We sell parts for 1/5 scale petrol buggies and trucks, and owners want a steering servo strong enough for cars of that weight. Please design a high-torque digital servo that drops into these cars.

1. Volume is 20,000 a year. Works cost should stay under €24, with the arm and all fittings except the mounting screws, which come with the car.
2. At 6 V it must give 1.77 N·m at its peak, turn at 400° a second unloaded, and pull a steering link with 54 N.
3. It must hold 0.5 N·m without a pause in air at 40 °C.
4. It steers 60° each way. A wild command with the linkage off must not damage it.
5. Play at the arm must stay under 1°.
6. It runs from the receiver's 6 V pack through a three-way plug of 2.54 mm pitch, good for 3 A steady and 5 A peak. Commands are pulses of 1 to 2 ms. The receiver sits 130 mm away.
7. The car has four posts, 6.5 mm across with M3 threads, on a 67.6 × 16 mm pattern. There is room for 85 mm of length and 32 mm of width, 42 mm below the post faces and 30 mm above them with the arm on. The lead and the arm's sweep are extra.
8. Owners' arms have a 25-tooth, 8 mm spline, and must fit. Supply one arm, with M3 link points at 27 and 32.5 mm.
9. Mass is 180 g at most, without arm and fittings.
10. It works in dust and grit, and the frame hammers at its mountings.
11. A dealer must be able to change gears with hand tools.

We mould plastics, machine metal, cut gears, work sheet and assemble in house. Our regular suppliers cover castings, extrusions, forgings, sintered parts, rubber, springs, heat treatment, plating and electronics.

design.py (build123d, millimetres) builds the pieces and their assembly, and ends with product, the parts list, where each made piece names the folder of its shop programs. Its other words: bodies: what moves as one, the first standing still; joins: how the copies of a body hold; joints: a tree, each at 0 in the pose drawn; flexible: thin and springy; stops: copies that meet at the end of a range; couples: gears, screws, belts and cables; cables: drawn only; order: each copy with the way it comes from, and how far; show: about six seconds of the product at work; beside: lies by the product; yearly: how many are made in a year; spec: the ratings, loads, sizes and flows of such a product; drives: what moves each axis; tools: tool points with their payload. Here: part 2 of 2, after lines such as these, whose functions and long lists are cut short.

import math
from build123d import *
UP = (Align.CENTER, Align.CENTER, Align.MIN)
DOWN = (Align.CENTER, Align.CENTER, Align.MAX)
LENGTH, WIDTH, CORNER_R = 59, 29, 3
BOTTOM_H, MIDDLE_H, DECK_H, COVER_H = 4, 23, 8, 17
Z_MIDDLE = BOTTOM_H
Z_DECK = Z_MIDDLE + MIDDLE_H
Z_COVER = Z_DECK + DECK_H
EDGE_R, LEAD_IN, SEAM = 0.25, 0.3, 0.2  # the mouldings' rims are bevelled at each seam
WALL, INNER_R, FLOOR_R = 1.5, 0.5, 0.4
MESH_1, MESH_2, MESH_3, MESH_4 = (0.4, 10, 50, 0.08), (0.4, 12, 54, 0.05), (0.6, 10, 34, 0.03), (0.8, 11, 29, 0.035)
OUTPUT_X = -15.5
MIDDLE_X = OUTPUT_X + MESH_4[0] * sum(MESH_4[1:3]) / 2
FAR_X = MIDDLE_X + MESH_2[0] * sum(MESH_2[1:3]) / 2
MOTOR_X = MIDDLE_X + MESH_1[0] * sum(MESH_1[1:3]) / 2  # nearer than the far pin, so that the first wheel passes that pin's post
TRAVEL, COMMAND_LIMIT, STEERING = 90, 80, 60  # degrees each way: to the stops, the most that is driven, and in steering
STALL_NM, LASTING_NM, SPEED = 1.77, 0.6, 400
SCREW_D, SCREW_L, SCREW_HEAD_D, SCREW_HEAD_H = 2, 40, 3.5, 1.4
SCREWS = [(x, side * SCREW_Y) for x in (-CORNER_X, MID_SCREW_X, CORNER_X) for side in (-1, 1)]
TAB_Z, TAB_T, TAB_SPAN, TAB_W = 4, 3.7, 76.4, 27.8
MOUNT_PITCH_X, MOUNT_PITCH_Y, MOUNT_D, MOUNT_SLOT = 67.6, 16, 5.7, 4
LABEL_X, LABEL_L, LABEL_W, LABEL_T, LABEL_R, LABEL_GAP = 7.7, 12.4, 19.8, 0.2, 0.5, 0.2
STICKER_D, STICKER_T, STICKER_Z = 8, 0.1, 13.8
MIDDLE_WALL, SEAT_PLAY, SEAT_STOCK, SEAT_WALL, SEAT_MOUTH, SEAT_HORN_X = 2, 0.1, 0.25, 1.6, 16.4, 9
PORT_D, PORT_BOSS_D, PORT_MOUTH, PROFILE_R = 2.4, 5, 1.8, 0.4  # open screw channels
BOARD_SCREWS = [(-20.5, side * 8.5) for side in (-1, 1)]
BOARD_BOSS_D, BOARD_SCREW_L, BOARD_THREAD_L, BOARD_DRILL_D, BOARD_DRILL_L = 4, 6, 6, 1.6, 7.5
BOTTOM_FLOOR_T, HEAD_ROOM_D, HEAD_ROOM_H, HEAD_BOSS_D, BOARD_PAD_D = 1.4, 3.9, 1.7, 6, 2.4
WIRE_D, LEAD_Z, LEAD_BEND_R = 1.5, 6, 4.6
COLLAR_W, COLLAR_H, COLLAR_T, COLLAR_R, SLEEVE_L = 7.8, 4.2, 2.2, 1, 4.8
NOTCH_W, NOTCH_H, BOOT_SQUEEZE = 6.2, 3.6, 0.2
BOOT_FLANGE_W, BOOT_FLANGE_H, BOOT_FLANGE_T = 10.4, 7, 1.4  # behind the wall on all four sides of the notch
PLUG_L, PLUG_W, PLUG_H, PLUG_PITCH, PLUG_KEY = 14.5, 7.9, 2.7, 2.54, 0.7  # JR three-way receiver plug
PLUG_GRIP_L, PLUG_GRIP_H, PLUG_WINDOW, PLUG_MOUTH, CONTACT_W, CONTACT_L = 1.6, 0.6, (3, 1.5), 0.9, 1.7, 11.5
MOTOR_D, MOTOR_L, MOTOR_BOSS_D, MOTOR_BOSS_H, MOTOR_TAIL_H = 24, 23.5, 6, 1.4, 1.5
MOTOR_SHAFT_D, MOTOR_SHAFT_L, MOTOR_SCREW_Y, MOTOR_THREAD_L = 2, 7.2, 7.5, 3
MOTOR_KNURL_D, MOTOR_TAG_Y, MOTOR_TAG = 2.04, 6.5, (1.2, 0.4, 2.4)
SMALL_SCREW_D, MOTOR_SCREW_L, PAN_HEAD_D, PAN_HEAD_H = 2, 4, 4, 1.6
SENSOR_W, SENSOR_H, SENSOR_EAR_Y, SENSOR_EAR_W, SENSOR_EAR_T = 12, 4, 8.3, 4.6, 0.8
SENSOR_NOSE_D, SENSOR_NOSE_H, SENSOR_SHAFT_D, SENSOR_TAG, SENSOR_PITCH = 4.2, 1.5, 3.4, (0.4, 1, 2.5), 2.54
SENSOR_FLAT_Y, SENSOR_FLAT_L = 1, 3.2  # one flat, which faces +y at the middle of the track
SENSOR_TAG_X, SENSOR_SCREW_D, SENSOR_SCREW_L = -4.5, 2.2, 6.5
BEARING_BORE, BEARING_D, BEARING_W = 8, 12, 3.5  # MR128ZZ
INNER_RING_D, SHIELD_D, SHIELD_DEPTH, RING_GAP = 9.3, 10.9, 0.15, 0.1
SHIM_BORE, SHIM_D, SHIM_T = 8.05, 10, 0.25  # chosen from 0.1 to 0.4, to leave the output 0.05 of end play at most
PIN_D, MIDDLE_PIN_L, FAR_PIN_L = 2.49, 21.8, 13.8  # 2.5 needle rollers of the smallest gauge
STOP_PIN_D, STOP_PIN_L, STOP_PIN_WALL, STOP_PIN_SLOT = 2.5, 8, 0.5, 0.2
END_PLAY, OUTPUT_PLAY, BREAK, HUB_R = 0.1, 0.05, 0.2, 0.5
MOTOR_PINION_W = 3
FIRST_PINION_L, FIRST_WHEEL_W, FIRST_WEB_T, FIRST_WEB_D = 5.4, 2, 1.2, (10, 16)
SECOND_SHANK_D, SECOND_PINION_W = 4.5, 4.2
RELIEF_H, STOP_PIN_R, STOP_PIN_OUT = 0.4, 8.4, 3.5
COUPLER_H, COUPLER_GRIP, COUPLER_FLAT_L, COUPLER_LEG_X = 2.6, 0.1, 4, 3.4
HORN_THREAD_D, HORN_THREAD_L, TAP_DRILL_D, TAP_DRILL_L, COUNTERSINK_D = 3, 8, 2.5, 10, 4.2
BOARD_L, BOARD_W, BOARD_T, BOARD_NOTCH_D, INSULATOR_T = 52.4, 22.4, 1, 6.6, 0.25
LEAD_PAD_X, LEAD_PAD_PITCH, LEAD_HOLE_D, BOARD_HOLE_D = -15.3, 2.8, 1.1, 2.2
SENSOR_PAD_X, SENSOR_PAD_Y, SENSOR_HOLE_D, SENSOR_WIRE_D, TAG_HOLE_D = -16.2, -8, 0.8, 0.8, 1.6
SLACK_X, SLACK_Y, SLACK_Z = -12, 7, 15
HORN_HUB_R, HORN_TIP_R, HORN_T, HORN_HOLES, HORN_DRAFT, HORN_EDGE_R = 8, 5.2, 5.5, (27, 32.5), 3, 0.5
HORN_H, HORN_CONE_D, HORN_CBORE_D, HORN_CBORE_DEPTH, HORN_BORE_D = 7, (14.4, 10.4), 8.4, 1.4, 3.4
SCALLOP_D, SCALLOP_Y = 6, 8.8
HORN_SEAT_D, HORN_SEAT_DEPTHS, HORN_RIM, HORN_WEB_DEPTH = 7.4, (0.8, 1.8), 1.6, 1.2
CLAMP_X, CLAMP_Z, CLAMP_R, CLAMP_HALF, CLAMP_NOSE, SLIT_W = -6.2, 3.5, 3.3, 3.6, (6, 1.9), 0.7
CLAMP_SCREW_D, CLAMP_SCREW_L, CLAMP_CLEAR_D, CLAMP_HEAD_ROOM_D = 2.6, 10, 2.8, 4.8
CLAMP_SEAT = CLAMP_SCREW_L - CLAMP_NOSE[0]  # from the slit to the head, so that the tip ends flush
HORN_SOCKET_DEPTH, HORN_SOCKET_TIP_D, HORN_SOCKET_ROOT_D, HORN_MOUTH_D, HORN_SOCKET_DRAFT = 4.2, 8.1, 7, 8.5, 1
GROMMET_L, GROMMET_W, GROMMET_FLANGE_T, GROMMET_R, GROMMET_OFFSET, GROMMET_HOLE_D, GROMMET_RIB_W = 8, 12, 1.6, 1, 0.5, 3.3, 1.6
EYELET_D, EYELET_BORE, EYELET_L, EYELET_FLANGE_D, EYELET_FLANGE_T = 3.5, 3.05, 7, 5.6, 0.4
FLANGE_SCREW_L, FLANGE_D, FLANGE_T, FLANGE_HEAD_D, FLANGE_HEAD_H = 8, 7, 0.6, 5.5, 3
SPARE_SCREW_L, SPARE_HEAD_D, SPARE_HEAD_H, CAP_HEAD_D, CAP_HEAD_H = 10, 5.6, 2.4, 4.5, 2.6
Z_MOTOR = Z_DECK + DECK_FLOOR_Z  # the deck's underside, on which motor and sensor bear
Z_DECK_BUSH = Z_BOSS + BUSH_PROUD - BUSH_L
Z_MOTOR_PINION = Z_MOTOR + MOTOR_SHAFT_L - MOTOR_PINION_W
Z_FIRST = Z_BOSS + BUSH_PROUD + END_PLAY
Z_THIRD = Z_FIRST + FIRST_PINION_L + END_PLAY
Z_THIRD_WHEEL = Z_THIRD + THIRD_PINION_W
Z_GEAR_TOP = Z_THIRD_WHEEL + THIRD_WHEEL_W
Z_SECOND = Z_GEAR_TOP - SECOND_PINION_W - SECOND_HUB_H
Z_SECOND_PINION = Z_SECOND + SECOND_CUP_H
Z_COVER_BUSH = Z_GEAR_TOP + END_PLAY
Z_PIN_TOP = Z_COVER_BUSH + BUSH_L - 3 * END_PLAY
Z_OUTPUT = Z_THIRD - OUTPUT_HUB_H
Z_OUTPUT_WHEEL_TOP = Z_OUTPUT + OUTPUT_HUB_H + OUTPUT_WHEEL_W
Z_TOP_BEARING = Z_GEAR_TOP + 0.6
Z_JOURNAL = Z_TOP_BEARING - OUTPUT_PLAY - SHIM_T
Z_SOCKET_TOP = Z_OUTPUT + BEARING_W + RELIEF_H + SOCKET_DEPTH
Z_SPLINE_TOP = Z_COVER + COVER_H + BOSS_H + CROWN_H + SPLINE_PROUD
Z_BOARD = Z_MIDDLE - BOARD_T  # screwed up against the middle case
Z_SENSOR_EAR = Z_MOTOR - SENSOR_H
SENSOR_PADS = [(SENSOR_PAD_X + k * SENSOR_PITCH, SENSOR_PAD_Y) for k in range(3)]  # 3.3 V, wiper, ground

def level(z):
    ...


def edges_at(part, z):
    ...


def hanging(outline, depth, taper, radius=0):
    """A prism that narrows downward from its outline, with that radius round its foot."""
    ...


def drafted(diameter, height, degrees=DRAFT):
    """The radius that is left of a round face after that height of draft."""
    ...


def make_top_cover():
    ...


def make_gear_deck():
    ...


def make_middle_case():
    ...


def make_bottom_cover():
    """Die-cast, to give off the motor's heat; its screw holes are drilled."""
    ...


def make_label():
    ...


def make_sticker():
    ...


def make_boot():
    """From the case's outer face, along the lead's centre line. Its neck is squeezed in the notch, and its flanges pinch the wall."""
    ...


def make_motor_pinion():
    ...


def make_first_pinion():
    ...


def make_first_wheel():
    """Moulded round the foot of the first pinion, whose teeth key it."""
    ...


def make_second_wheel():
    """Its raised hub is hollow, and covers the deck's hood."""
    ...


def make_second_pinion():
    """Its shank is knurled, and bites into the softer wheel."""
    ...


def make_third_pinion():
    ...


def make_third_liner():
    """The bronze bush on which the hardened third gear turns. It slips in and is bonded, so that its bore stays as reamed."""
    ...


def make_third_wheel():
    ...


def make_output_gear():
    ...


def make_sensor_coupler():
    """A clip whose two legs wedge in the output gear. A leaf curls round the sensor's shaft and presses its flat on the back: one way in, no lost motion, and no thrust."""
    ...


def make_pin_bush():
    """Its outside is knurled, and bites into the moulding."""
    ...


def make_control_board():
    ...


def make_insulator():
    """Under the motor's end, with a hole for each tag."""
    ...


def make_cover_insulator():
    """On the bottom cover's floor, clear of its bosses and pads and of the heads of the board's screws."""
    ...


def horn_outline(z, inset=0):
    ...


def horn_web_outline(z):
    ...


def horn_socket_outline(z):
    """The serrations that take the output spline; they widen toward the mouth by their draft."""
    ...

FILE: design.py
def make_horn(machined=True):
    """Die-cast, with its parting through the clamp screw's axis and its serrations on a core pin."""
    with BuildPart() as horn:
        extrude(horn_outline(CLAMP_Z), HORN_T - CLAMP_Z, taper=HORN_DRAFT)
        add(hanging(horn_outline(CLAMP_Z), CLAMP_Z, HORN_DRAFT))
        fillet(edges_at(horn, 0) + edges_at(horn, HORN_T), HORN_EDGE_R)
        with Locations((0, 0, HORN_T)):
            Cone(HORN_CONE_D[0] / 2, HORN_CONE_D[1] / 2, HORN_H - HORN_T, align=UP)
        with Locations([(0, side * SCALLOP_Y, HORN_T) for side in (-1, 1)]):
            Cone(SCALLOP_D / 2, drafted(SCALLOP_D, -HORN_H, 3 * HORN_DRAFT), HORN_H, align=UP, mode=Mode.SUBTRACT)
        with BuildSketch(level(CLAMP_Z)):
            nose_y, nose_r = CLAMP_NOSE
            Polygon([(CLAMP_X - r, y) for r, y in ((0, nose_y), (nose_r, nose_y - 0.1), (CLAMP_R, CLAMP_HALF), (CLAMP_R, -CLAMP_HALF), (nose_r, 0.1 - nose_y), (0, -nose_y))], align=None)
        revolve(axis=Axis((CLAMP_X, 0, CLAMP_Z), (0, 1, 0)))
        add(hanging(horn_web_outline(HORN_T), HORN_WEB_DEPTH, 4 * HORN_DRAFT, FLOOR_R), mode=Mode.SUBTRACT)
        extrude(horn_web_outline(0), HORN_WEB_DEPTH, taper=4 * HORN_DRAFT, mode=Mode.SUBTRACT)
        for x, depth in zip(HORN_HOLES, HORN_SEAT_DEPTHS):
            with Locations((x, 0, HORN_T)):
                Cone(drafted(HORN_SEAT_D, depth, 3 * HORN_DRAFT), HORN_SEAT_D / 2, depth, align=DOWN, mode=Mode.SUBTRACT)
        with Locations((0, 0, HORN_H)):
            Cone(drafted(HORN_CBORE_D, HORN_CBORE_DEPTH, 3 * HORN_DRAFT), HORN_CBORE_D / 2, HORN_CBORE_DEPTH, align=DOWN, mode=Mode.SUBTRACT)
        loft([horn_socket_outline(z) for z in (0, HORN_SOCKET_DEPTH)], ruled=True, mode=Mode.SUBTRACT)
        Cone(HORN_MOUTH_D / 2, HORN_MOUTH_D / 4, HORN_MOUTH_D / 4, align=UP, mode=Mode.SUBTRACT)  # leads the spline in
        if machined:
            Cylinder(HORN_BORE_D / 2, HORN_H, align=UP, mode=Mode.SUBTRACT)
            with Locations([(x, 0) for x in HORN_HOLES]):
                Cylinder(HORN_THREAD_D / 2, HORN_H, align=UP, mode=Mode.SUBTRACT)
            # The clamp: a slit behind the hub, and a screw across it
            Box(2 * HORN_HUB_R, SLIT_W, HORN_H, align=(Align.MAX, Align.CENTER, Align.MIN), mode=Mode.SUBTRACT)
            with Locations(Plane.XZ * Pos(CLAMP_X, CLAMP_Z)):
                Cylinder(CLAMP_SCREW_D / 2, HORN_HUB_R, align=DOWN, mode=Mode.SUBTRACT)
                Cylinder(CLAMP_CLEAR_D / 2, HORN_HUB_R, align=UP, mode=Mode.SUBTRACT)
                with Locations((0, 0, CLAMP_SEAT)):
                    Cylinder(CLAMP_HEAD_ROOM_D / 2, HORN_HUB_R, align=UP, mode=Mode.SUBTRACT)
    return horn.part


def make_grommet():
    height = TAB_T + 2 * GROMMET_FLANGE_T
    with BuildPart() as grommet:
        for z in (0, height - GROMMET_FLANGE_T):
            with BuildSketch(level(z)):
                with Locations((-GROMMET_OFFSET, 0)):
                    RectangleRounded(GROMMET_L, GROMMET_W, GROMMET_R)
            extrude(amount=GROMMET_FLANGE_T)
        fillet(edges_at(grommet, 0) + edges_at(grommet, height), 0.5)
        with BuildSketch(level(GROMMET_FLANGE_T)):
            Circle(MOUNT_D / 2)
            Rectangle(GROMMET_L / 2, GROMMET_RIB_W, align=(Align.MAX, Align.CENTER))
        extrude(amount=TAB_T)
        Cylinder(GROMMET_HOLE_D / 2, height, align=UP, mode=Mode.SUBTRACT)
    return grommet.part


# Bought parts


def make_motor_can():
    """From its front face; the can lies below."""
    with BuildPart() as can:
        Cylinder(MOTOR_D / 2, MOTOR_L - MOTOR_TAIL_H, align=DOWN)
        fillet(can.edges().filter_by(GeomType.CIRCLE), 0.6)
        Cylinder(MOTOR_D / 2 - 1, MOTOR_L, align=DOWN)  # the end cap
        Cylinder(MOTOR_BOSS_D / 2, MOTOR_BOSS_H, align=UP)
        chamfer(edges_at(can, MOTOR_BOSS_H), LEAD_IN)
        with Locations([(0, side * MOTOR_TAG_Y, -MOTOR_L) for side in (-1, 1)]):
            Box(*MOTOR_TAG, align=DOWN)
        with Locations([(0, side * MOTOR_SCREW_Y) for side in (-1, 1)]):
            Cylinder(SMALL_SCREW_D / 2, MOTOR_THREAD_L + 0.5, align=DOWN, mode=Mode.SUBTRACT)
        with Locations((0, 0, MOTOR_BOSS_H)):
            Cylinder(MOTOR_SHAFT_D / 2 + 0.02, MOTOR_L, align=DOWN, mode=Mode.SUBTRACT)
    return can.part


def make_motor_rotor():
    with BuildPart() as rotor:
        with Locations((0, 0, MOTOR_SHAFT_L)):
            Cylinder(MOTOR_SHAFT_D / 2, MOTOR_SHAFT_L + MOTOR_L - MOTOR_BOSS_H - END_PLAY, align=DOWN)
            Cylinder(MOTOR_KNURL_D / 2, MOTOR_PINION_W, align=DOWN)  # straight knurl for the pinion
        chamfer(edges_at(rotor, MOTOR_SHAFT_L), BREAK)
    return rotor.part


def make_sensor_body():
    """From its upper face."""
    with BuildPart() as body:
        with BuildSketch():
            RectangleRounded(SENSOR_W, SENSOR_W, 1)
        extrude(amount=-SENSOR_H)
        with BuildSketch(level(-SENSOR_H)):
            RectangleRounded(SENSOR_W, SENSOR_W, 1)
            SlotCenterToCenter(2 * SENSOR_EAR_Y, SENSOR_EAR_W, rotation=90)
            with Locations((0, SENSOR_EAR_Y), (0, -SENSOR_EAR_Y)):
                Circle(PORT_D / 2, mode=Mode.SUBTRACT)
        extrude(amount=-SENSOR_EAR_T)
        Cylinder(SENSOR_NOSE_D / 2, SENSOR_NOSE_H, align=UP)
        with Locations([(SENSOR_TAG_X, k * SENSOR_PITCH, -SENSOR_H - SENSOR_EAR_T) for k in (-1, 0, 1)]):
            Box(*SENSOR_TAG, align=DOWN)
        with Locations((0, 0, SENSOR_NOSE_H)):
            Cylinder(SENSOR_SHAFT_D / 2 + 0.02, SENSOR_NOSE_H + SENSOR_H - 1, align=DOWN, mode=Mode.SUBTRACT)
    return body.part


def make_sensor_shaft():
    top = Z_SOCKET_TOP - 0.4 - Z_MOTOR
    with BuildPart() as shaft:
        with Locations((0, 0, top)):
            Cylinder(SENSOR_SHAFT_D / 2, top + SENSOR_H - 1 - END_PLAY, align=DOWN)
        chamfer(edges_at(shaft, top), LEAD_IN)
        with Locations((0, SENSOR_FLAT_Y + SENSOR_SHAFT_D / 2, top)):
            Box(SENSOR_SHAFT_D, SENSOR_SHAFT_D, SENSOR_FLAT_L, align=DOWN, mode=Mode.SUBTRACT)
    return shaft.part


def make_output_shim():
    with BuildPart() as shim:
        Cylinder(SHIM_D / 2, SHIM_T, align=UP)
        Hole(SHIM_BORE / 2)
    return shim.part


def make_bearing_inner_ring():
    with BuildPart() as ring:
        Cylinder(INNER_RING_D / 2, BEARING_W, align=UP)
        Cylinder(BEARING_BORE / 2, BEARING_W, align=UP, mode=Mode.SUBTRACT)
    return ring.part


def make_bearing_outer_ring():
    with BuildPart() as ring:
        Cylinder(BEARING_D / 2, BEARING_W, align=UP)
        chamfer(ring.edges().filter_by(GeomType.CIRCLE), SHIELD_DEPTH)
        Cylinder(INNER_RING_D / 2 + RING_GAP / 2, BEARING_W, align=UP, mode=Mode.SUBTRACT)
        with Locations((0, 0, 0), (0, 0, BEARING_W)):
            Cylinder(SHIELD_D / 2, 2 * SHIELD_DEPTH, mode=Mode.SUBTRACT)
    return ring.part


def make_pin(diameter, length):
    with BuildPart() as pin:
        Cylinder(diameter / 2, length, align=UP)
        chamfer(pin.edges().filter_by(GeomType.CIRCLE), BREAK)
    return pin.part


def make_stop_pin():
    with BuildPart() as pin:
        add(make_pin(STOP_PIN_D, STOP_PIN_L))
        Hole(STOP_PIN_D / 2 - STOP_PIN_WALL)
        Box(STOP_PIN_D, STOP_PIN_SLOT, STOP_PIN_L, align=(Align.MIN, Align.CENTER, Align.MIN), mode=Mode.SUBTRACT)
    return pin.part


def make_pan_screw(diameter, length, head_d, head_h, point=0):
    with BuildPart() as screw:
        Cylinder(head_d / 2, head_h, align=UP)
        fillet(edges_at(screw, head_h), head_h / 2)
        Cylinder(diameter / 2, length, align=DOWN)
        chamfer(edges_at(screw, -length), point or 0.12 * diameter)
        with BuildSketch(level(head_h)):  # cross recess
            Rectangle(0.55 * head_d, 0.14 * head_d)
            Rectangle(0.14 * head_d, 0.55 * head_d)
        extrude(amount=-0.65 * head_h, mode=Mode.SUBTRACT)
    return screw.part


def make_socket_screw(diameter, length, head_d, head_h, key, flange_d=0):
    with BuildPart() as screw:
        Cylinder(head_d / 2, head_h, align=UP)
        chamfer(edges_at(screw, head_h), LEAD_IN)
        if flange_d:
            Cylinder(flange_d / 2, FLANGE_T, align=UP)
        Cylinder(diameter / 2, length, align=DOWN)
        chamfer(edges_at(screw, -length), LEAD_IN)
        with BuildSketch(level(head_h)):
            RegularPolygon(key / 2, 6, major_radius=False)
        extrude(amount=-0.6 * head_h, mode=Mode.SUBTRACT)
    return screw.part


def make_eyelet():
    with BuildPart() as eyelet:
        Cylinder(EYELET_FLANGE_D / 2, EYELET_FLANGE_T, align=UP)
        Cylinder(EYELET_D / 2, EYELET_L, align=UP)
        fillet(edges_at(eyelet, EYELET_FLANGE_T).sort_by(SortBy.RADIUS)[0], 0.5)
        Cylinder(EYELET_BORE / 2, EYELET_L, align=UP, mode=Mode.SUBTRACT)
    return eyelet.part


def make_plug_housing():
    """From the end where the wires go in, along +x."""
    ways = [k * PLUG_PITCH for k in (-1, 0, 1)]
    with BuildPart() as housing:
        Box(PLUG_L, PLUG_W, PLUG_H, align=(Align.MIN, Align.CENTER, Align.MIN))
        chamfer(edges_at(housing, 0).filter_by(Axis.X), PLUG_KEY)
        with Locations((0, 0, PLUG_H)):
            Box(PLUG_GRIP_L, PLUG_W, PLUG_GRIP_H, align=(Align.MIN, Align.CENTER, Align.MIN))
        with Locations([(0, y, PLUG_H / 2) for y in ways]):
            Box(PLUG_L - 1, CONTACT_W, CONTACT_W, align=(Align.MIN, Align.CENTER, Align.CENTER), mode=Mode.SUBTRACT)
            Box(PLUG_L, PLUG_MOUTH, PLUG_MOUTH, align=(Align.MIN, Align.CENTER, Align.CENTER), mode=Mode.SUBTRACT)
        with Locations([(PLUG_L / 2, y, PLUG_H) for y in ways]):
            Box(*PLUG_WINDOW, PLUG_H / 2, align=DOWN, mode=Mode.SUBTRACT)
    return housing.part


def make_plug_contact():
    with BuildPart() as contact:
        Box(CONTACT_L, CONTACT_W, CONTACT_W, align=(Align.MAX, Align.CENTER, Align.CENTER))
        Box(CONTACT_L / 2, PLUG_MOUTH, PLUG_MOUTH, align=(Align.MAX, Align.CENTER, Align.CENTER), mode=Mode.SUBTRACT)
    return contact.part


def lying(x, y, heading, diameter, length, head_d):
    tilt = math.atan((head_d - diameter) / 2 / (length - LEAD_IN))
    return Location((x, y, head_d / 2 * math.cos(tilt))) * Rot(0, 0, heading) * Rot(0, 90 - math.degrees(tilt), 0)


SAG_X, SAG, LOOP_X, LOOP_R, PLUG_X = -68, 1.5, -86, 24, -66
HORN_AT, GROMMETS_AT, GROMMET_STEP, EYELETS_AT, EYELET_STEP = (-30, 24.5), (-55, 47), 10, (-56, 36.5), 8

if __name__ == "__main__":
    bush, inner_ring, outer_ring = make_pin_bush(), make_bearing_inner_ring(), make_bearing_outer_ring()
    case_screw = make_pan_screw(SCREW_D, SCREW_L, SCREW_HEAD_D, SCREW_HEAD_H, point=0.4)
    motor_screw = make_pan_screw(SMALL_SCREW_D, MOTOR_SCREW_L, PAN_HEAD_D, PAN_HEAD_H)
    board_screw = make_pan_screw(SMALL_SCREW_D, BOARD_SCREW_L, PAN_HEAD_D, PAN_HEAD_H)
    sensor_screw = make_pan_screw(SENSOR_SCREW_D, SENSOR_SCREW_L, 4.2, 1.8, point=0.8)
    flange_screw = make_socket_screw(HORN_THREAD_D, FLANGE_SCREW_L, FLANGE_HEAD_D, FLANGE_HEAD_H, 2.5, FLANGE_D)
    grommet, eyelet, contact = make_grommet(), make_eyelet(), make_plug_contact()
    assembly = Compound(children=[
        Location((0, 0, 0)) * make_bottom_cover(),  # Bottom cover-1
        Location((0, 0, Z_MIDDLE)) * make_middle_case(),  # Middle case-1
        Location((0, 0, Z_DECK)) * make_gear_deck(),  # Gear deck-1
        Location((0, 0, Z_COVER)) * make_top_cover(),  # Top cover-1
        Location((LABEL_X, 0, Z_COVER + COVER_H - LABEL_T)) * make_label(),  # Label-1
        Location((-LENGTH / 2, 0, STICKER_Z), (0, -90, 0)) * make_sticker(),  # Sticker-1
        *[Location((x, y, HEAD_ROOM_H), (180, 0, 0)) * case_screw for x, y in SCREWS],  # Case screw
        Location((MIDDLE_X, 0, Z_DECK_BUSH)) * bush,  # Pin bush-1
        *[Location((x, 0, Z_COVER_BUSH)) * bush for x in (MIDDLE_X, FAR_X)],  # Pin bush
        Location((MIDDLE_X, 0, Z_PIN_TOP - MIDDLE_PIN_L)) * make_pin(PIN_D, MIDDLE_PIN_L),  # Middle pin-1
        Location((FAR_X, 0, Z_PIN_TOP - FAR_PIN_L)) * make_pin(PIN_D, FAR_PIN_L),  # Far pin-1
        Location((MOTOR_X, 0, Z_MOTOR)) * make_motor_can(),  # Motor can-1
        Location((MOTOR_X, 0, Z_MOTOR)) * make_motor_rotor(),  # Motor rotor-1
        *[Location((MOTOR_X, side * MOTOR_SCREW_Y, Z_MOTOR + WALL)) * motor_screw for side in (-1, 1)],  # Motor screw
        Location((MOTOR_X, 0, Z_MOTOR_PINION), (0, 0, 180 / MESH_1[1])) * make_motor_pinion(),  # Motor pinion-1
        Location((MIDDLE_X, 0, Z_FIRST)) * make_first_pinion(),  # First pinion-1
        Location((MIDDLE_X, 0, Z_FIRST + END_PLAY)) * make_first_wheel(),  # First wheel-1
        Location((FAR_X, 0, Z_SECOND), (0, 0, 180 / MESH_2[2])) * make_second_wheel(),  # Second wheel-1
        Location((FAR_X, 0, Z_SECOND_PINION), (0, 0, 180 / MESH_3[1])) * make_second_pinion(),  # Second pinion-1
        Location((MIDDLE_X, 0, Z_THIRD_WHEEL)) * make_third_wheel(),  # Third wheel-1
        Location((MIDDLE_X, 0, Z_THIRD)) * make_third_pinion(),  # Third pinion-1
        Location((MIDDLE_X, 0, Z_THIRD)) * make_third_liner(),  # Third liner-1
        Location((OUTPUT_X, 0, Z_OUTPUT)) * make_output_gear(),  # Output gear-1
        Location((OUTPUT_X, 0, Z_JOURNAL)) * make_output_shim(),  # Output shim-1
        Location((OUTPUT_X - STOP_PIN_R, 0, Z_OUTPUT_WHEEL_TOP + STOP_PIN_OUT - STOP_PIN_L)) * make_stop_pin(),  # Stop pin-1
        Location((OUTPUT_X, 0, Z_SOCKET_TOP - COUPLER_H)) * make_sensor_coupler(),  # Sensor coupler-1
        *[Location((OUTPUT_X, 0, z)) * inner_ring for z in (Z_OUTPUT, Z_TOP_BEARING)],  # Bearing inner ring
        *[Location((OUTPUT_X, 0, z)) * outer_ring for z in (Z_OUTPUT, Z_TOP_BEARING)],  # Bearing outer ring
        Location((OUTPUT_X, 0, Z_MOTOR)) * make_sensor_body(),  # Sensor body-1
        Location((OUTPUT_X, 0, Z_MOTOR)) * make_sensor_shaft(),  # Sensor shaft-1
        *[Location((OUTPUT_X, side * SENSOR_EAR_Y, Z_SENSOR_EAR - SENSOR_EAR_T), (180, 0, 0)) * sensor_screw for side in (-1, 1)],  # Sensor screw
        Location((0, 0, Z_BOARD)) * make_control_board(),  # Control board-1
        *[Location((x, y, Z_BOARD), (180, 0, 0)) * board_screw for x, y in BOARD_SCREWS],  # Board screw
        Location((MOTOR_X, 0, Z_BOARD + BOARD_T)) * make_insulator(),  # Insulator-1
        Location((0, 0, BOTTOM_FLOOR_T)) * make_cover_insulator(),  # Cover insulator-1
        Location((-LENGTH / 2, 0, LEAD_Z)) * make_boot(),  # Boot-1
        Location((PLUG_X, -2 * LOOP_R, 0)) * make_plug_housing(),  # Plug housing-1
        *[Location((PLUG_X + PLUG_L - 1, -2 * LOOP_R + k * PLUG_PITCH, PLUG_H / 2)) * contact for k in (-1, 0, 1)],  # Plug contact
        Location(HORN_AT) * make_horn(),  # Horn-1
        *[Location((GROMMETS_AT[0] + k * GROMMET_STEP, GROMMETS_AT[1])) * grommet for k in range(4)],  # Grommet
        *[Location((EYELETS_AT[0] + k * EYELET_STEP, EYELETS_AT[1])) * eyelet for k in range(4)],  # Eyelet
        *[lying(x, 28, 90, HORN_THREAD_D, FLANGE_SCREW_L, FLANGE_D) * flange_screw for x in (-52, -44)],  # Horn screw
        lying(-16, 46, 90, CLAMP_SCREW_D, CLAMP_SCREW_L, CAP_HEAD_D) * make_socket_screw(CLAMP_SCREW_D, CLAMP_SCREW_L, CAP_HEAD_D, CAP_HEAD_H, 2),  # Clamp screw-1
        lying(-9, 45, 90, HORN_THREAD_D, SPARE_SCREW_L, SPARE_HEAD_D) * make_pan_screw(HORN_THREAD_D, SPARE_SCREW_L, SPARE_HEAD_D, SPARE_HEAD_H),  # Link screw-1
    ])


def lead_wire(k, colour):
    """One core of the flat lead, from its pad in a slack arch to the boot, in which it is bonded, and round the loop into the plug."""
    y, r = k * WIRE_D, LOOP_R + k * WIRE_D
    return {"d": WIRE_D, "finish": f"{colour} plastic", "through": [
        ["case", [LEAD_PAD_X, k * LEAD_PAD_PITCH, Z_MIDDLE], [0, 0, 1]],
        ["case", [LEAD_PAD_X - LEAD_BEND_R, k * (LEAD_PAD_PITCH + WIRE_D) / 2, Z_MIDDLE + LEAD_BEND_R], [-1, -0.15 * k, 0]],
        ["case", [MIDDLE_WALL - BOOT_SQUEEZE + BOOT_FLANGE_T - LENGTH / 2, y, LEAD_Z], [-1, 0, 0]],
        ["case", [-LENGTH / 2 - COLLAR_T - SLEEVE_L, y, LEAD_Z], [-1, 0, 0]],
        ["case", [SAG_X, y, LEAD_Z - SAG], [-1, 0, 0]],
        ["case", [LOOP_X, y, LEAD_Z], [-1, 0, 0]],
        ["case", [LOOP_X - r, -LOOP_R, LEAD_Z / 2 + 1], [0, -1, -0.05]],
        ["case", [LOOP_X, -LOOP_R - r, PLUG_H / 2], [1, 0, 0]],
        ["case", [PLUG_X, -2 * LOOP_R - k * PLUG_PITCH, PLUG_H / 2], [1, 0, 0]],
        ["case", [PLUG_X + PLUG_L - 1 - CONTACT_L, -2 * LOOP_R - k * PLUG_PITCH, PLUG_H / 2], [1, 0, 0]]]}


def sensor_wire(k, colour):
    """With a loop of slack, so that it reaches the board while that lies beside the case."""
    out = k * SENSOR_PITCH / 2
    return {"d": SENSOR_WIRE_D, "finish": f"{colour} plastic", "through": [
        ["case", [OUTPUT_X + SENSOR_TAG_X, (k - 1) * SENSOR_PITCH, Z_SENSOR_EAR - SENSOR_EAR_T - SENSOR_TAG[2]], [0, 0, -1]],
        ["case", [OUTPUT_X - 1, SLACK_Y + out - SENSOR_PITCH, SLACK_Z], [1, 0.4, -0.2]],
        ["case", [SLACK_X + out, 0, SLACK_Z - 2], [0, -1, -0.2]],
        ["case", [*SENSOR_PADS[k], Z_MIDDLE], [0, 0, -1]]]}

def copies(piece, count):
    return [f"{piece}-{k + 1}" for k in range(count)]


def thread(male, diameter, pitch, start, end):
    return {"male": male, "d": diameter, "pitch": pitch, "from": start, "to": end}


def spindle(name, x, z):
    return {"name": name, "type": "hinge", "on": "case", "moves": name, "at": [x, 0, z], "axis": [0, 0, 1]}


ABOVE, BELOW = {"from": [0, 0, 1], "travel": 45}, {"from": [0, 0, -1], "travel": 45}
CASE_PLASTIC = {"material": "PA6-GF30", "finish": "#1d1d1f plastic"}
GEAR_STEEL = {"material": "case-hardening steel 16MnCr5", "finish": "steel"}
PINION_STEEL = {"material": "alloy steel 42CrMo4", "finish": "steel"}  # quenched and tempered bar, 30 HRC
BRASS = {"material": "brass C360", "finish": "brass"}
BRONZE = {"material": "phosphor bronze", "finish": "bronze"}
PIN_STEEL = {"material": "hardened steel, 60 HRC", "finish": "ground steel"}
BLACK_STEEL = {"material": "steel", "finish": "blackened steel"}
MOTOR = "brushed DC motor 24 x 23.5, 6 V, 15000 rpm, 16.7 mN m and 4.8 A at stall, knurled 2 mm shaft"
SENSOR = "servo potentiometer 12 mm, 5k linear, 220 degrees, D shaft"
BEARING = "ball bearing MR128ZZ 8x12x3.5"
PLUG = "servo receiver plug JR, 3 ways, 2.54 mm, gold-plated crimp contacts, 3 A, 5 A peak"
FITTINGS = ["Horn-1", *copies("Grommet", 4), *copies("Eyelet", 4), *copies("Horn screw", 2), "Clamp screw-1", "Link screw-1"]

product = {
    "name": "Large-scale digital steering servo",
    "yearly": 20000,
    "pieces": {
        "Top cover": {"folder": "top_cover", **CASE_PLASTIC},
        "Gear deck": {"folder": "gear_deck", **CASE_PLASTIC},
        "Bottom cover": {"folder": "bottom_cover", "material": "aluminium A380", "finish": "#1d1d1f plastic"},  # a thin coat of black epoxy, which radiates heat
        "Middle case": {"folder": "middle_case", "material": "aluminium 6063-T6", "finish": "#38383b anodised", "inside": "aluminium"},  # bright where it is cut after anodising
        "Label": {"folder": "label", "material": "PET", "finish": "#0a0a0a plastic"},
        "Sticker": {"folder": "sticker", "material": "PET", "finish": "#cdbde0 plastic"},
        "Boot": {"folder": "boot", "material": "rubber NBR", "finish": "black rubber"},
        "Output gear": {"folder": "output_gear", **GEAR_STEEL},
        "Third pinion": {"folder": "third_pinion", **GEAR_STEEL},
        "Third wheel": {"folder": "third_wheel", **GEAR_STEEL},
        "Third liner": {"folder": "third_liner", **BRONZE},
        "Second pinion": {"folder": "second_pinion", **PINION_STEEL},
        "Second wheel": {"folder": "second_wheel", "material": "steel C45", "finish": "steel"},  # quenched and tempered bar, 210 HB
        "First pinion": {"folder": "first_pinion", **PINION_STEEL},
        "First wheel": {"folder": "first_wheel", "material": "acetal (POM)", "finish": "white plastic"},
        "Sensor coupler": {"folder": "sensor_coupler", "material": "acetal (POM)", "finish": "white plastic", "flexible": True},  # a spring clip, drawn as moulded
        "Motor pinion": {"folder": "motor_pinion", **BRASS},
        "Pin bush": {"folder": "pin_bush", **BRASS},
        "Control board": {"folder": "control_board", "material": "FR4", "finish": "green"},
        "Insulator": {"folder": "insulator", "material": "PET", "finish": "white plastic"},
        "Cover insulator": {"folder": "cover_insulator", "material": "PET", "finish": "white plastic"},
        "Horn": {"folder": "horn", "material": "aluminium A380", "finish": "aluminium"},
        "Grommet": {"folder": "grommet", "material": "rubber NBR", "finish": "black rubber"},
        "Motor can": {"bought": MOTOR, "material": "steel", "finish": "zinc steel", "grams": 43,
                      "threads": [thread(False, SMALL_SCREW_D, 0.4, [0, side * MOTOR_SCREW_Y, 0], [0, side * MOTOR_SCREW_Y, -MOTOR_THREAD_L]) for side in (-1, 1)]},
        "Motor rotor": {"bought": MOTOR, "material": "steel", "finish": "steel", "grams": 0.7},  # its shaft; the armature's mass counts with the can
        "Sensor body": {"bought": SENSOR, "material": "PBT-GF30", "finish": "black plastic", "grams": 1.6},
        "Sensor shaft": {"bought": SENSOR, "material": "brass", "finish": "brass", "grams": 1.1},
        "Bearing inner ring": {"bought": BEARING, "material": "bearing steel 100Cr6", "finish": "ground steel", "grams": 0.4},
        "Bearing outer ring": {"bought": BEARING, "material": "bearing steel 100Cr6", "finish": "ground steel", "grams": 0.7},
        "Output shim": {"bought": "shim ring 8 x 10 x 0.25, steel", "material": "steel", "finish": "steel", "grams": 0.05},
        "Middle pin": {"bought": "hardened needle roller 2.5 x 21.8, DIN 5402, gauge -8 to -10 um", **PIN_STEEL, "grams": 0.85},
        "Far pin": {"bought": "hardened needle roller 2.5 x 13.8, DIN 5402, gauge -8 to -10 um", **PIN_STEEL, "grams": 0.55},
        "Stop pin": {"bought": "slotted spring pin ISO 8752 2.5 x 8, heavy duty, 4.38 kN", "material": "spring steel", "finish": "blackened steel", "grams": 0.2},
        "Case screw": {"bought": "thread-forming pan head screw for plastics 2 x 40, cross recess", **BLACK_STEEL, "grams": 0.95,
                       "threads": [thread(True, SCREW_D, -0.6, [0, 0, 10 - SCREW_L], [0, 0, -SCREW_L])]},
        "Motor screw": {"bought": "ISO7045 M2x4"},  # set with thread lock
        "Board screw": {"bought": "ISO7045 M2x6"},
        "Sensor screw": {"bought": "TAPPING 2.2x6.5"},
        "Plug housing": {"bought": PLUG, "material": "PA6", "finish": "black plastic", "grams": 0.25},
        "Plug contact": {"bought": PLUG, "material": "phosphor bronze", "finish": "gold", "grams": 0.08},
        "Eyelet": {"bought": "eyelet 3.5 x 7, rim 5.6, nickel-plated brass", "material": "brass", "finish": "nickel", "grams": 0.2},
        "Horn screw": {"bought": "flanged socket cap screw M3x8", **BLACK_STEEL, "grams": 0.9,
                       "threads": [thread(True, HORN_THREAD_D, 0.5, [0, 0, 0], [0, 0, -FLANGE_SCREW_L])]},
        "Clamp screw": {"bought": "socket cap screw M2.6x10", **BLACK_STEEL, "grams": 0.6,
                        "threads": [thread(True, CLAMP_SCREW_D, 0.45, [0, 0, 0], [0, 0, -CLAMP_SCREW_L])]},
        "Link screw": {"bought": "ISO7045 M3x10", "finish": "blackened steel"},
    },
    "bodies": {
        "case": ["Gear deck-1"],
        "output": ["Output gear-1", "Output shim-1", "Stop pin-1", "Bearing outer ring-1", "Bearing inner ring-2", "Sensor coupler-1", "Sensor shaft-1"],
        "third gear": ["Third pinion-1", "Third wheel-1", "Third liner-1"],
        "second gear": ["Second pinion-1", "Second wheel-1"],
        "first gear": ["First pinion-1", "First wheel-1"],
        "rotor": ["Motor rotor-1", "Motor pinion-1"],
    },
    "joins": [
        ["Pin bush-1", "Gear deck-1", "press"], ["Pin bush-2", "Top cover-1", "press"], ["Pin bush-3", "Top cover-1", "press"],
        ["Far pin-1", "Gear deck-1", "press"],
        ["Label-1", "Top cover-1", "glue"], ["Sticker-1", "Middle case-1", "glue"], ["Control board-1", "Motor can-1", "solder"],
        ["Insulator-1", "Control board-1", "glue"], ["Cover insulator-1", "Bottom cover-1", "glue"],
        ["Bearing outer ring-1", "Output gear-1", "press"], ["Bearing outer ring-2", "Top cover-1", "press"],
        ["Sensor coupler-1", "Output gear-1", "press"],
        ["Stop pin-1", "Output gear-1", "press"], ["Third pinion-1", "Third wheel-1", "press"], ["Second pinion-1", "Second wheel-1", "press"],
        ["First wheel-1", "First pinion-1", "overmould"], ["Motor pinion-1", "Motor rotor-1", "press"], ["Third liner-1", "Third pinion-1", "glue"],
    ],
    "joints": [
        {**spindle("output", OUTPUT_X, Z_TOP_BEARING), "range": [-TRAVEL, TRAVEL]},
        spindle("third gear", MIDDLE_X, Z_THIRD_WHEEL),
        spindle("second gear", FAR_X, Z_GEAR_TOP - SECOND_PINION_W),
        spindle("first gear", MIDDLE_X, Z_FIRST + FIRST_WHEEL_W),
        spindle("rotor", MOTOR_X, Z_MOTOR),
    ],
    "stops": [{"joint": "output", "at": side * TRAVEL, "between": ["Stop pin-1", "Top cover-1"]} for side in (-1, 1)],
    "couples": [
        {"follows": "third gear", "drive": "output", "ratio": -MESH_4[2] / MESH_4[1], "between": ["Third pinion-1", "Output gear-1"]},
        {"follows": "second gear", "drive": "third gear", "ratio": -MESH_3[2] / MESH_3[1], "between": ["Second pinion-1", "Third wheel-1"]},
        {"follows": "first gear", "drive": "second gear", "ratio": -MESH_2[2] / MESH_2[1], "between": ["First pinion-1", "Second wheel-1"]},
        {"follows": "rotor", "drive": "first gear", "ratio": -MESH_1[2] / MESH_1[1], "between": ["Motor pinion-1", "First wheel-1"]},
    ],
    # 1.3 A gives 0.6 N m for good in air up to 33 C, and 2.1 W of heat in cold windings, 2.6 W at 80 C; 15000 rpm / 201.7 = 446 degrees a second, of which the gears' drag may take 46
    "drives": [{"joint": "output", "by": ["Motor can-1", "Motor rotor-1"], "rated": LASTING_NM, "peak": STALL_NM, "speed": SPEED, "brake": False}],
    "tools": [{"on": "Output gear-1", "at": [OUTPUT_X + HORN_HOLES[1], 0, Z_SPLINE_TOP], "payload_kg": 5.5}],
    # Rails: +6V from the receiver's pack by the red and black cores (22 AWG) to J1, 1.3 A for good and 4.0 A at most;
    #   +3V3 from regulator U2, 10 mA, for controller U1 and the sensor.
    # Motor: H-bridge Q1 to Q4 behind gate driver U3, which drives or brakes and cannot short a leg; its tags are soldered through the board at M1.
    # Protection: by shunt R1, U1 holds starts, reversals and stalls to 4.0 A; it falls back to 1.3 A after 3 s of that.
    #   When thermistor R2 at the motor's seat passes 80 C, U1 lowers both limits, to half at 95 C, and goes on steering.
    # Sensor: three wires to J2, the wiper through a filter to U1's converter. Command: the white core, through R3 to U1's timer.
    # There is no holding brake, fan or stop button: when the pulses end, the bridge shorts the motor and drives no more.
    "cables": [lead_wire(1, "black"), lead_wire(0, "red"), lead_wire(-1, "white"), sensor_wire(0, "red"), sensor_wire(1, "white"), sensor_wire(2, "black")],
    "order": [
        {"put": ["Gear deck-1"]},
        {"put": ["Pin bush-1", "Far pin-1"], **ABOVE},
        # The sensor's three wires are soldered to its tags on the bench, and will hang out below the middle case
        {"put": ["Sensor body-1", "Sensor shaft-1"], **BELOW},
        {"put": copies("Sensor screw", 2), **BELOW},
        {"group": "motor", "steps": [{"put": ["Motor can-1", "Motor rotor-1"]}, {"put": ["Motor pinion-1"], **ABOVE}]},
        {"put": ["@motor"], **BELOW},
        {"put": copies("Motor screw", 2), **ABOVE},
        # Heat-conducting paste fills the play between the motor and its seat
        {"put": ["Middle case-1"], **BELOW},
        # The lead comes with its plug crimped on, and is bonded in the boot with cyanoacrylate. Lead and sensor wires are soldered to the board
        # beside the case; the board follows the boot on the lead's slack, and the motor's tags are soldered once the screws are tight
        {"group": "board", "steps": [{"put": ["Control board-1"]}, {"put": ["Insulator-1"], **ABOVE}]},
        {"put": ["Boot-1"], **BELOW},
        {"put": ["@board"], **BELOW},
        {"put": copies("Board screw", 2), **BELOW},
        {"put": ["Middle pin-1"], **ABOVE},
        # Pins, bores and all teeth get lithium EP grease that suits acetal and nylon, 1 g in all
        {"group": "first", "steps": [{"put": ["First pinion-1"]}, {"put": ["First wheel-1"], **BELOW}]},
        {"put": ["@first"], **ABOVE},
        {"group": "second", "steps": [{"put": ["Second wheel-1"]}, {"put": ["Second pinion-1"], **ABOVE}]},
        {"put": ["@second"], **ABOVE},
        {"group": "output", "steps": [{"put": ["Output gear-1"]}, {"put": ["Stop pin-1"], **ABOVE}, {"put": ["Sensor coupler-1"], **BELOW},
                                      {"put": ["Bearing inner ring-1", "Bearing outer ring-1"], **BELOW}]},
        # The sensor's flat is turned to +y and the stop pin to the lead's end: no other way do they go together
        {"put": ["@output"], **ABOVE},
        {"group": "third", "steps": [{"put": ["Third pinion-1"]}, {"put": ["Third wheel-1"], **ABOVE}, {"put": ["Third liner-1"], **ABOVE}]},
        {"put": ["@third"], **ABOVE},
        {"put": ["Output shim-1"], **ABOVE},
        # Grease fills the narrow gap between the shaft and the cover, against dust; the servo is not waterproof
        {"group": "cover", "steps": [{"put": ["Top cover-1"]}, {"put": ["Pin bush-2", "Pin bush-3"], **BELOW},
                                     {"put": ["Bearing inner ring-2", "Bearing outer ring-2"], **BELOW}]},
        {"put": ["@cover"], **ABOVE},
        # A dab of silicone on each of the bottom cover's pads fills the gap to the board
        {"group": "bottom", "steps": [{"put": ["Bottom cover-1"]}, {"put": ["Cover insulator-1"], **ABOVE}]},
        {"put": ["@bottom"], **BELOW},
        {"put": copies("Case screw", len(SCREWS)), **BELOW},
        {"put": ["Label-1"], **ABOVE},
        {"put": ["Sticker-1"], "from": [-1, 0, 0], "travel": 45},
        {"put": ["Plug housing-1", *copies("Plug contact", 3)], **ABOVE},
        {"put": FITTINGS, **ABOVE},
    ],
    "beside": FITTINGS,
    "show": [{"move": {"output": angle}, "seconds": seconds} for angle, seconds in
             ((STEERING, 0.7), (-STEERING, 1), (20, 0.7), (-COMMAND_LIMIT, 1), (COMMAND_LIMIT, 1.6), (0, 1))],
    "spec": {
        "grams": 166, "volts": 6, "watts": 24,  # without the loose fittings; at stall
        "loads": [{"joint": "output", "newton_metres": STALL_NM},
                  {"on": "Output gear-1", "newtons": 54, "way": [0, 1, 0], "at": [OUTPUT_X, 0, Z_SPLINE_TOP - 2]}],
    },
}
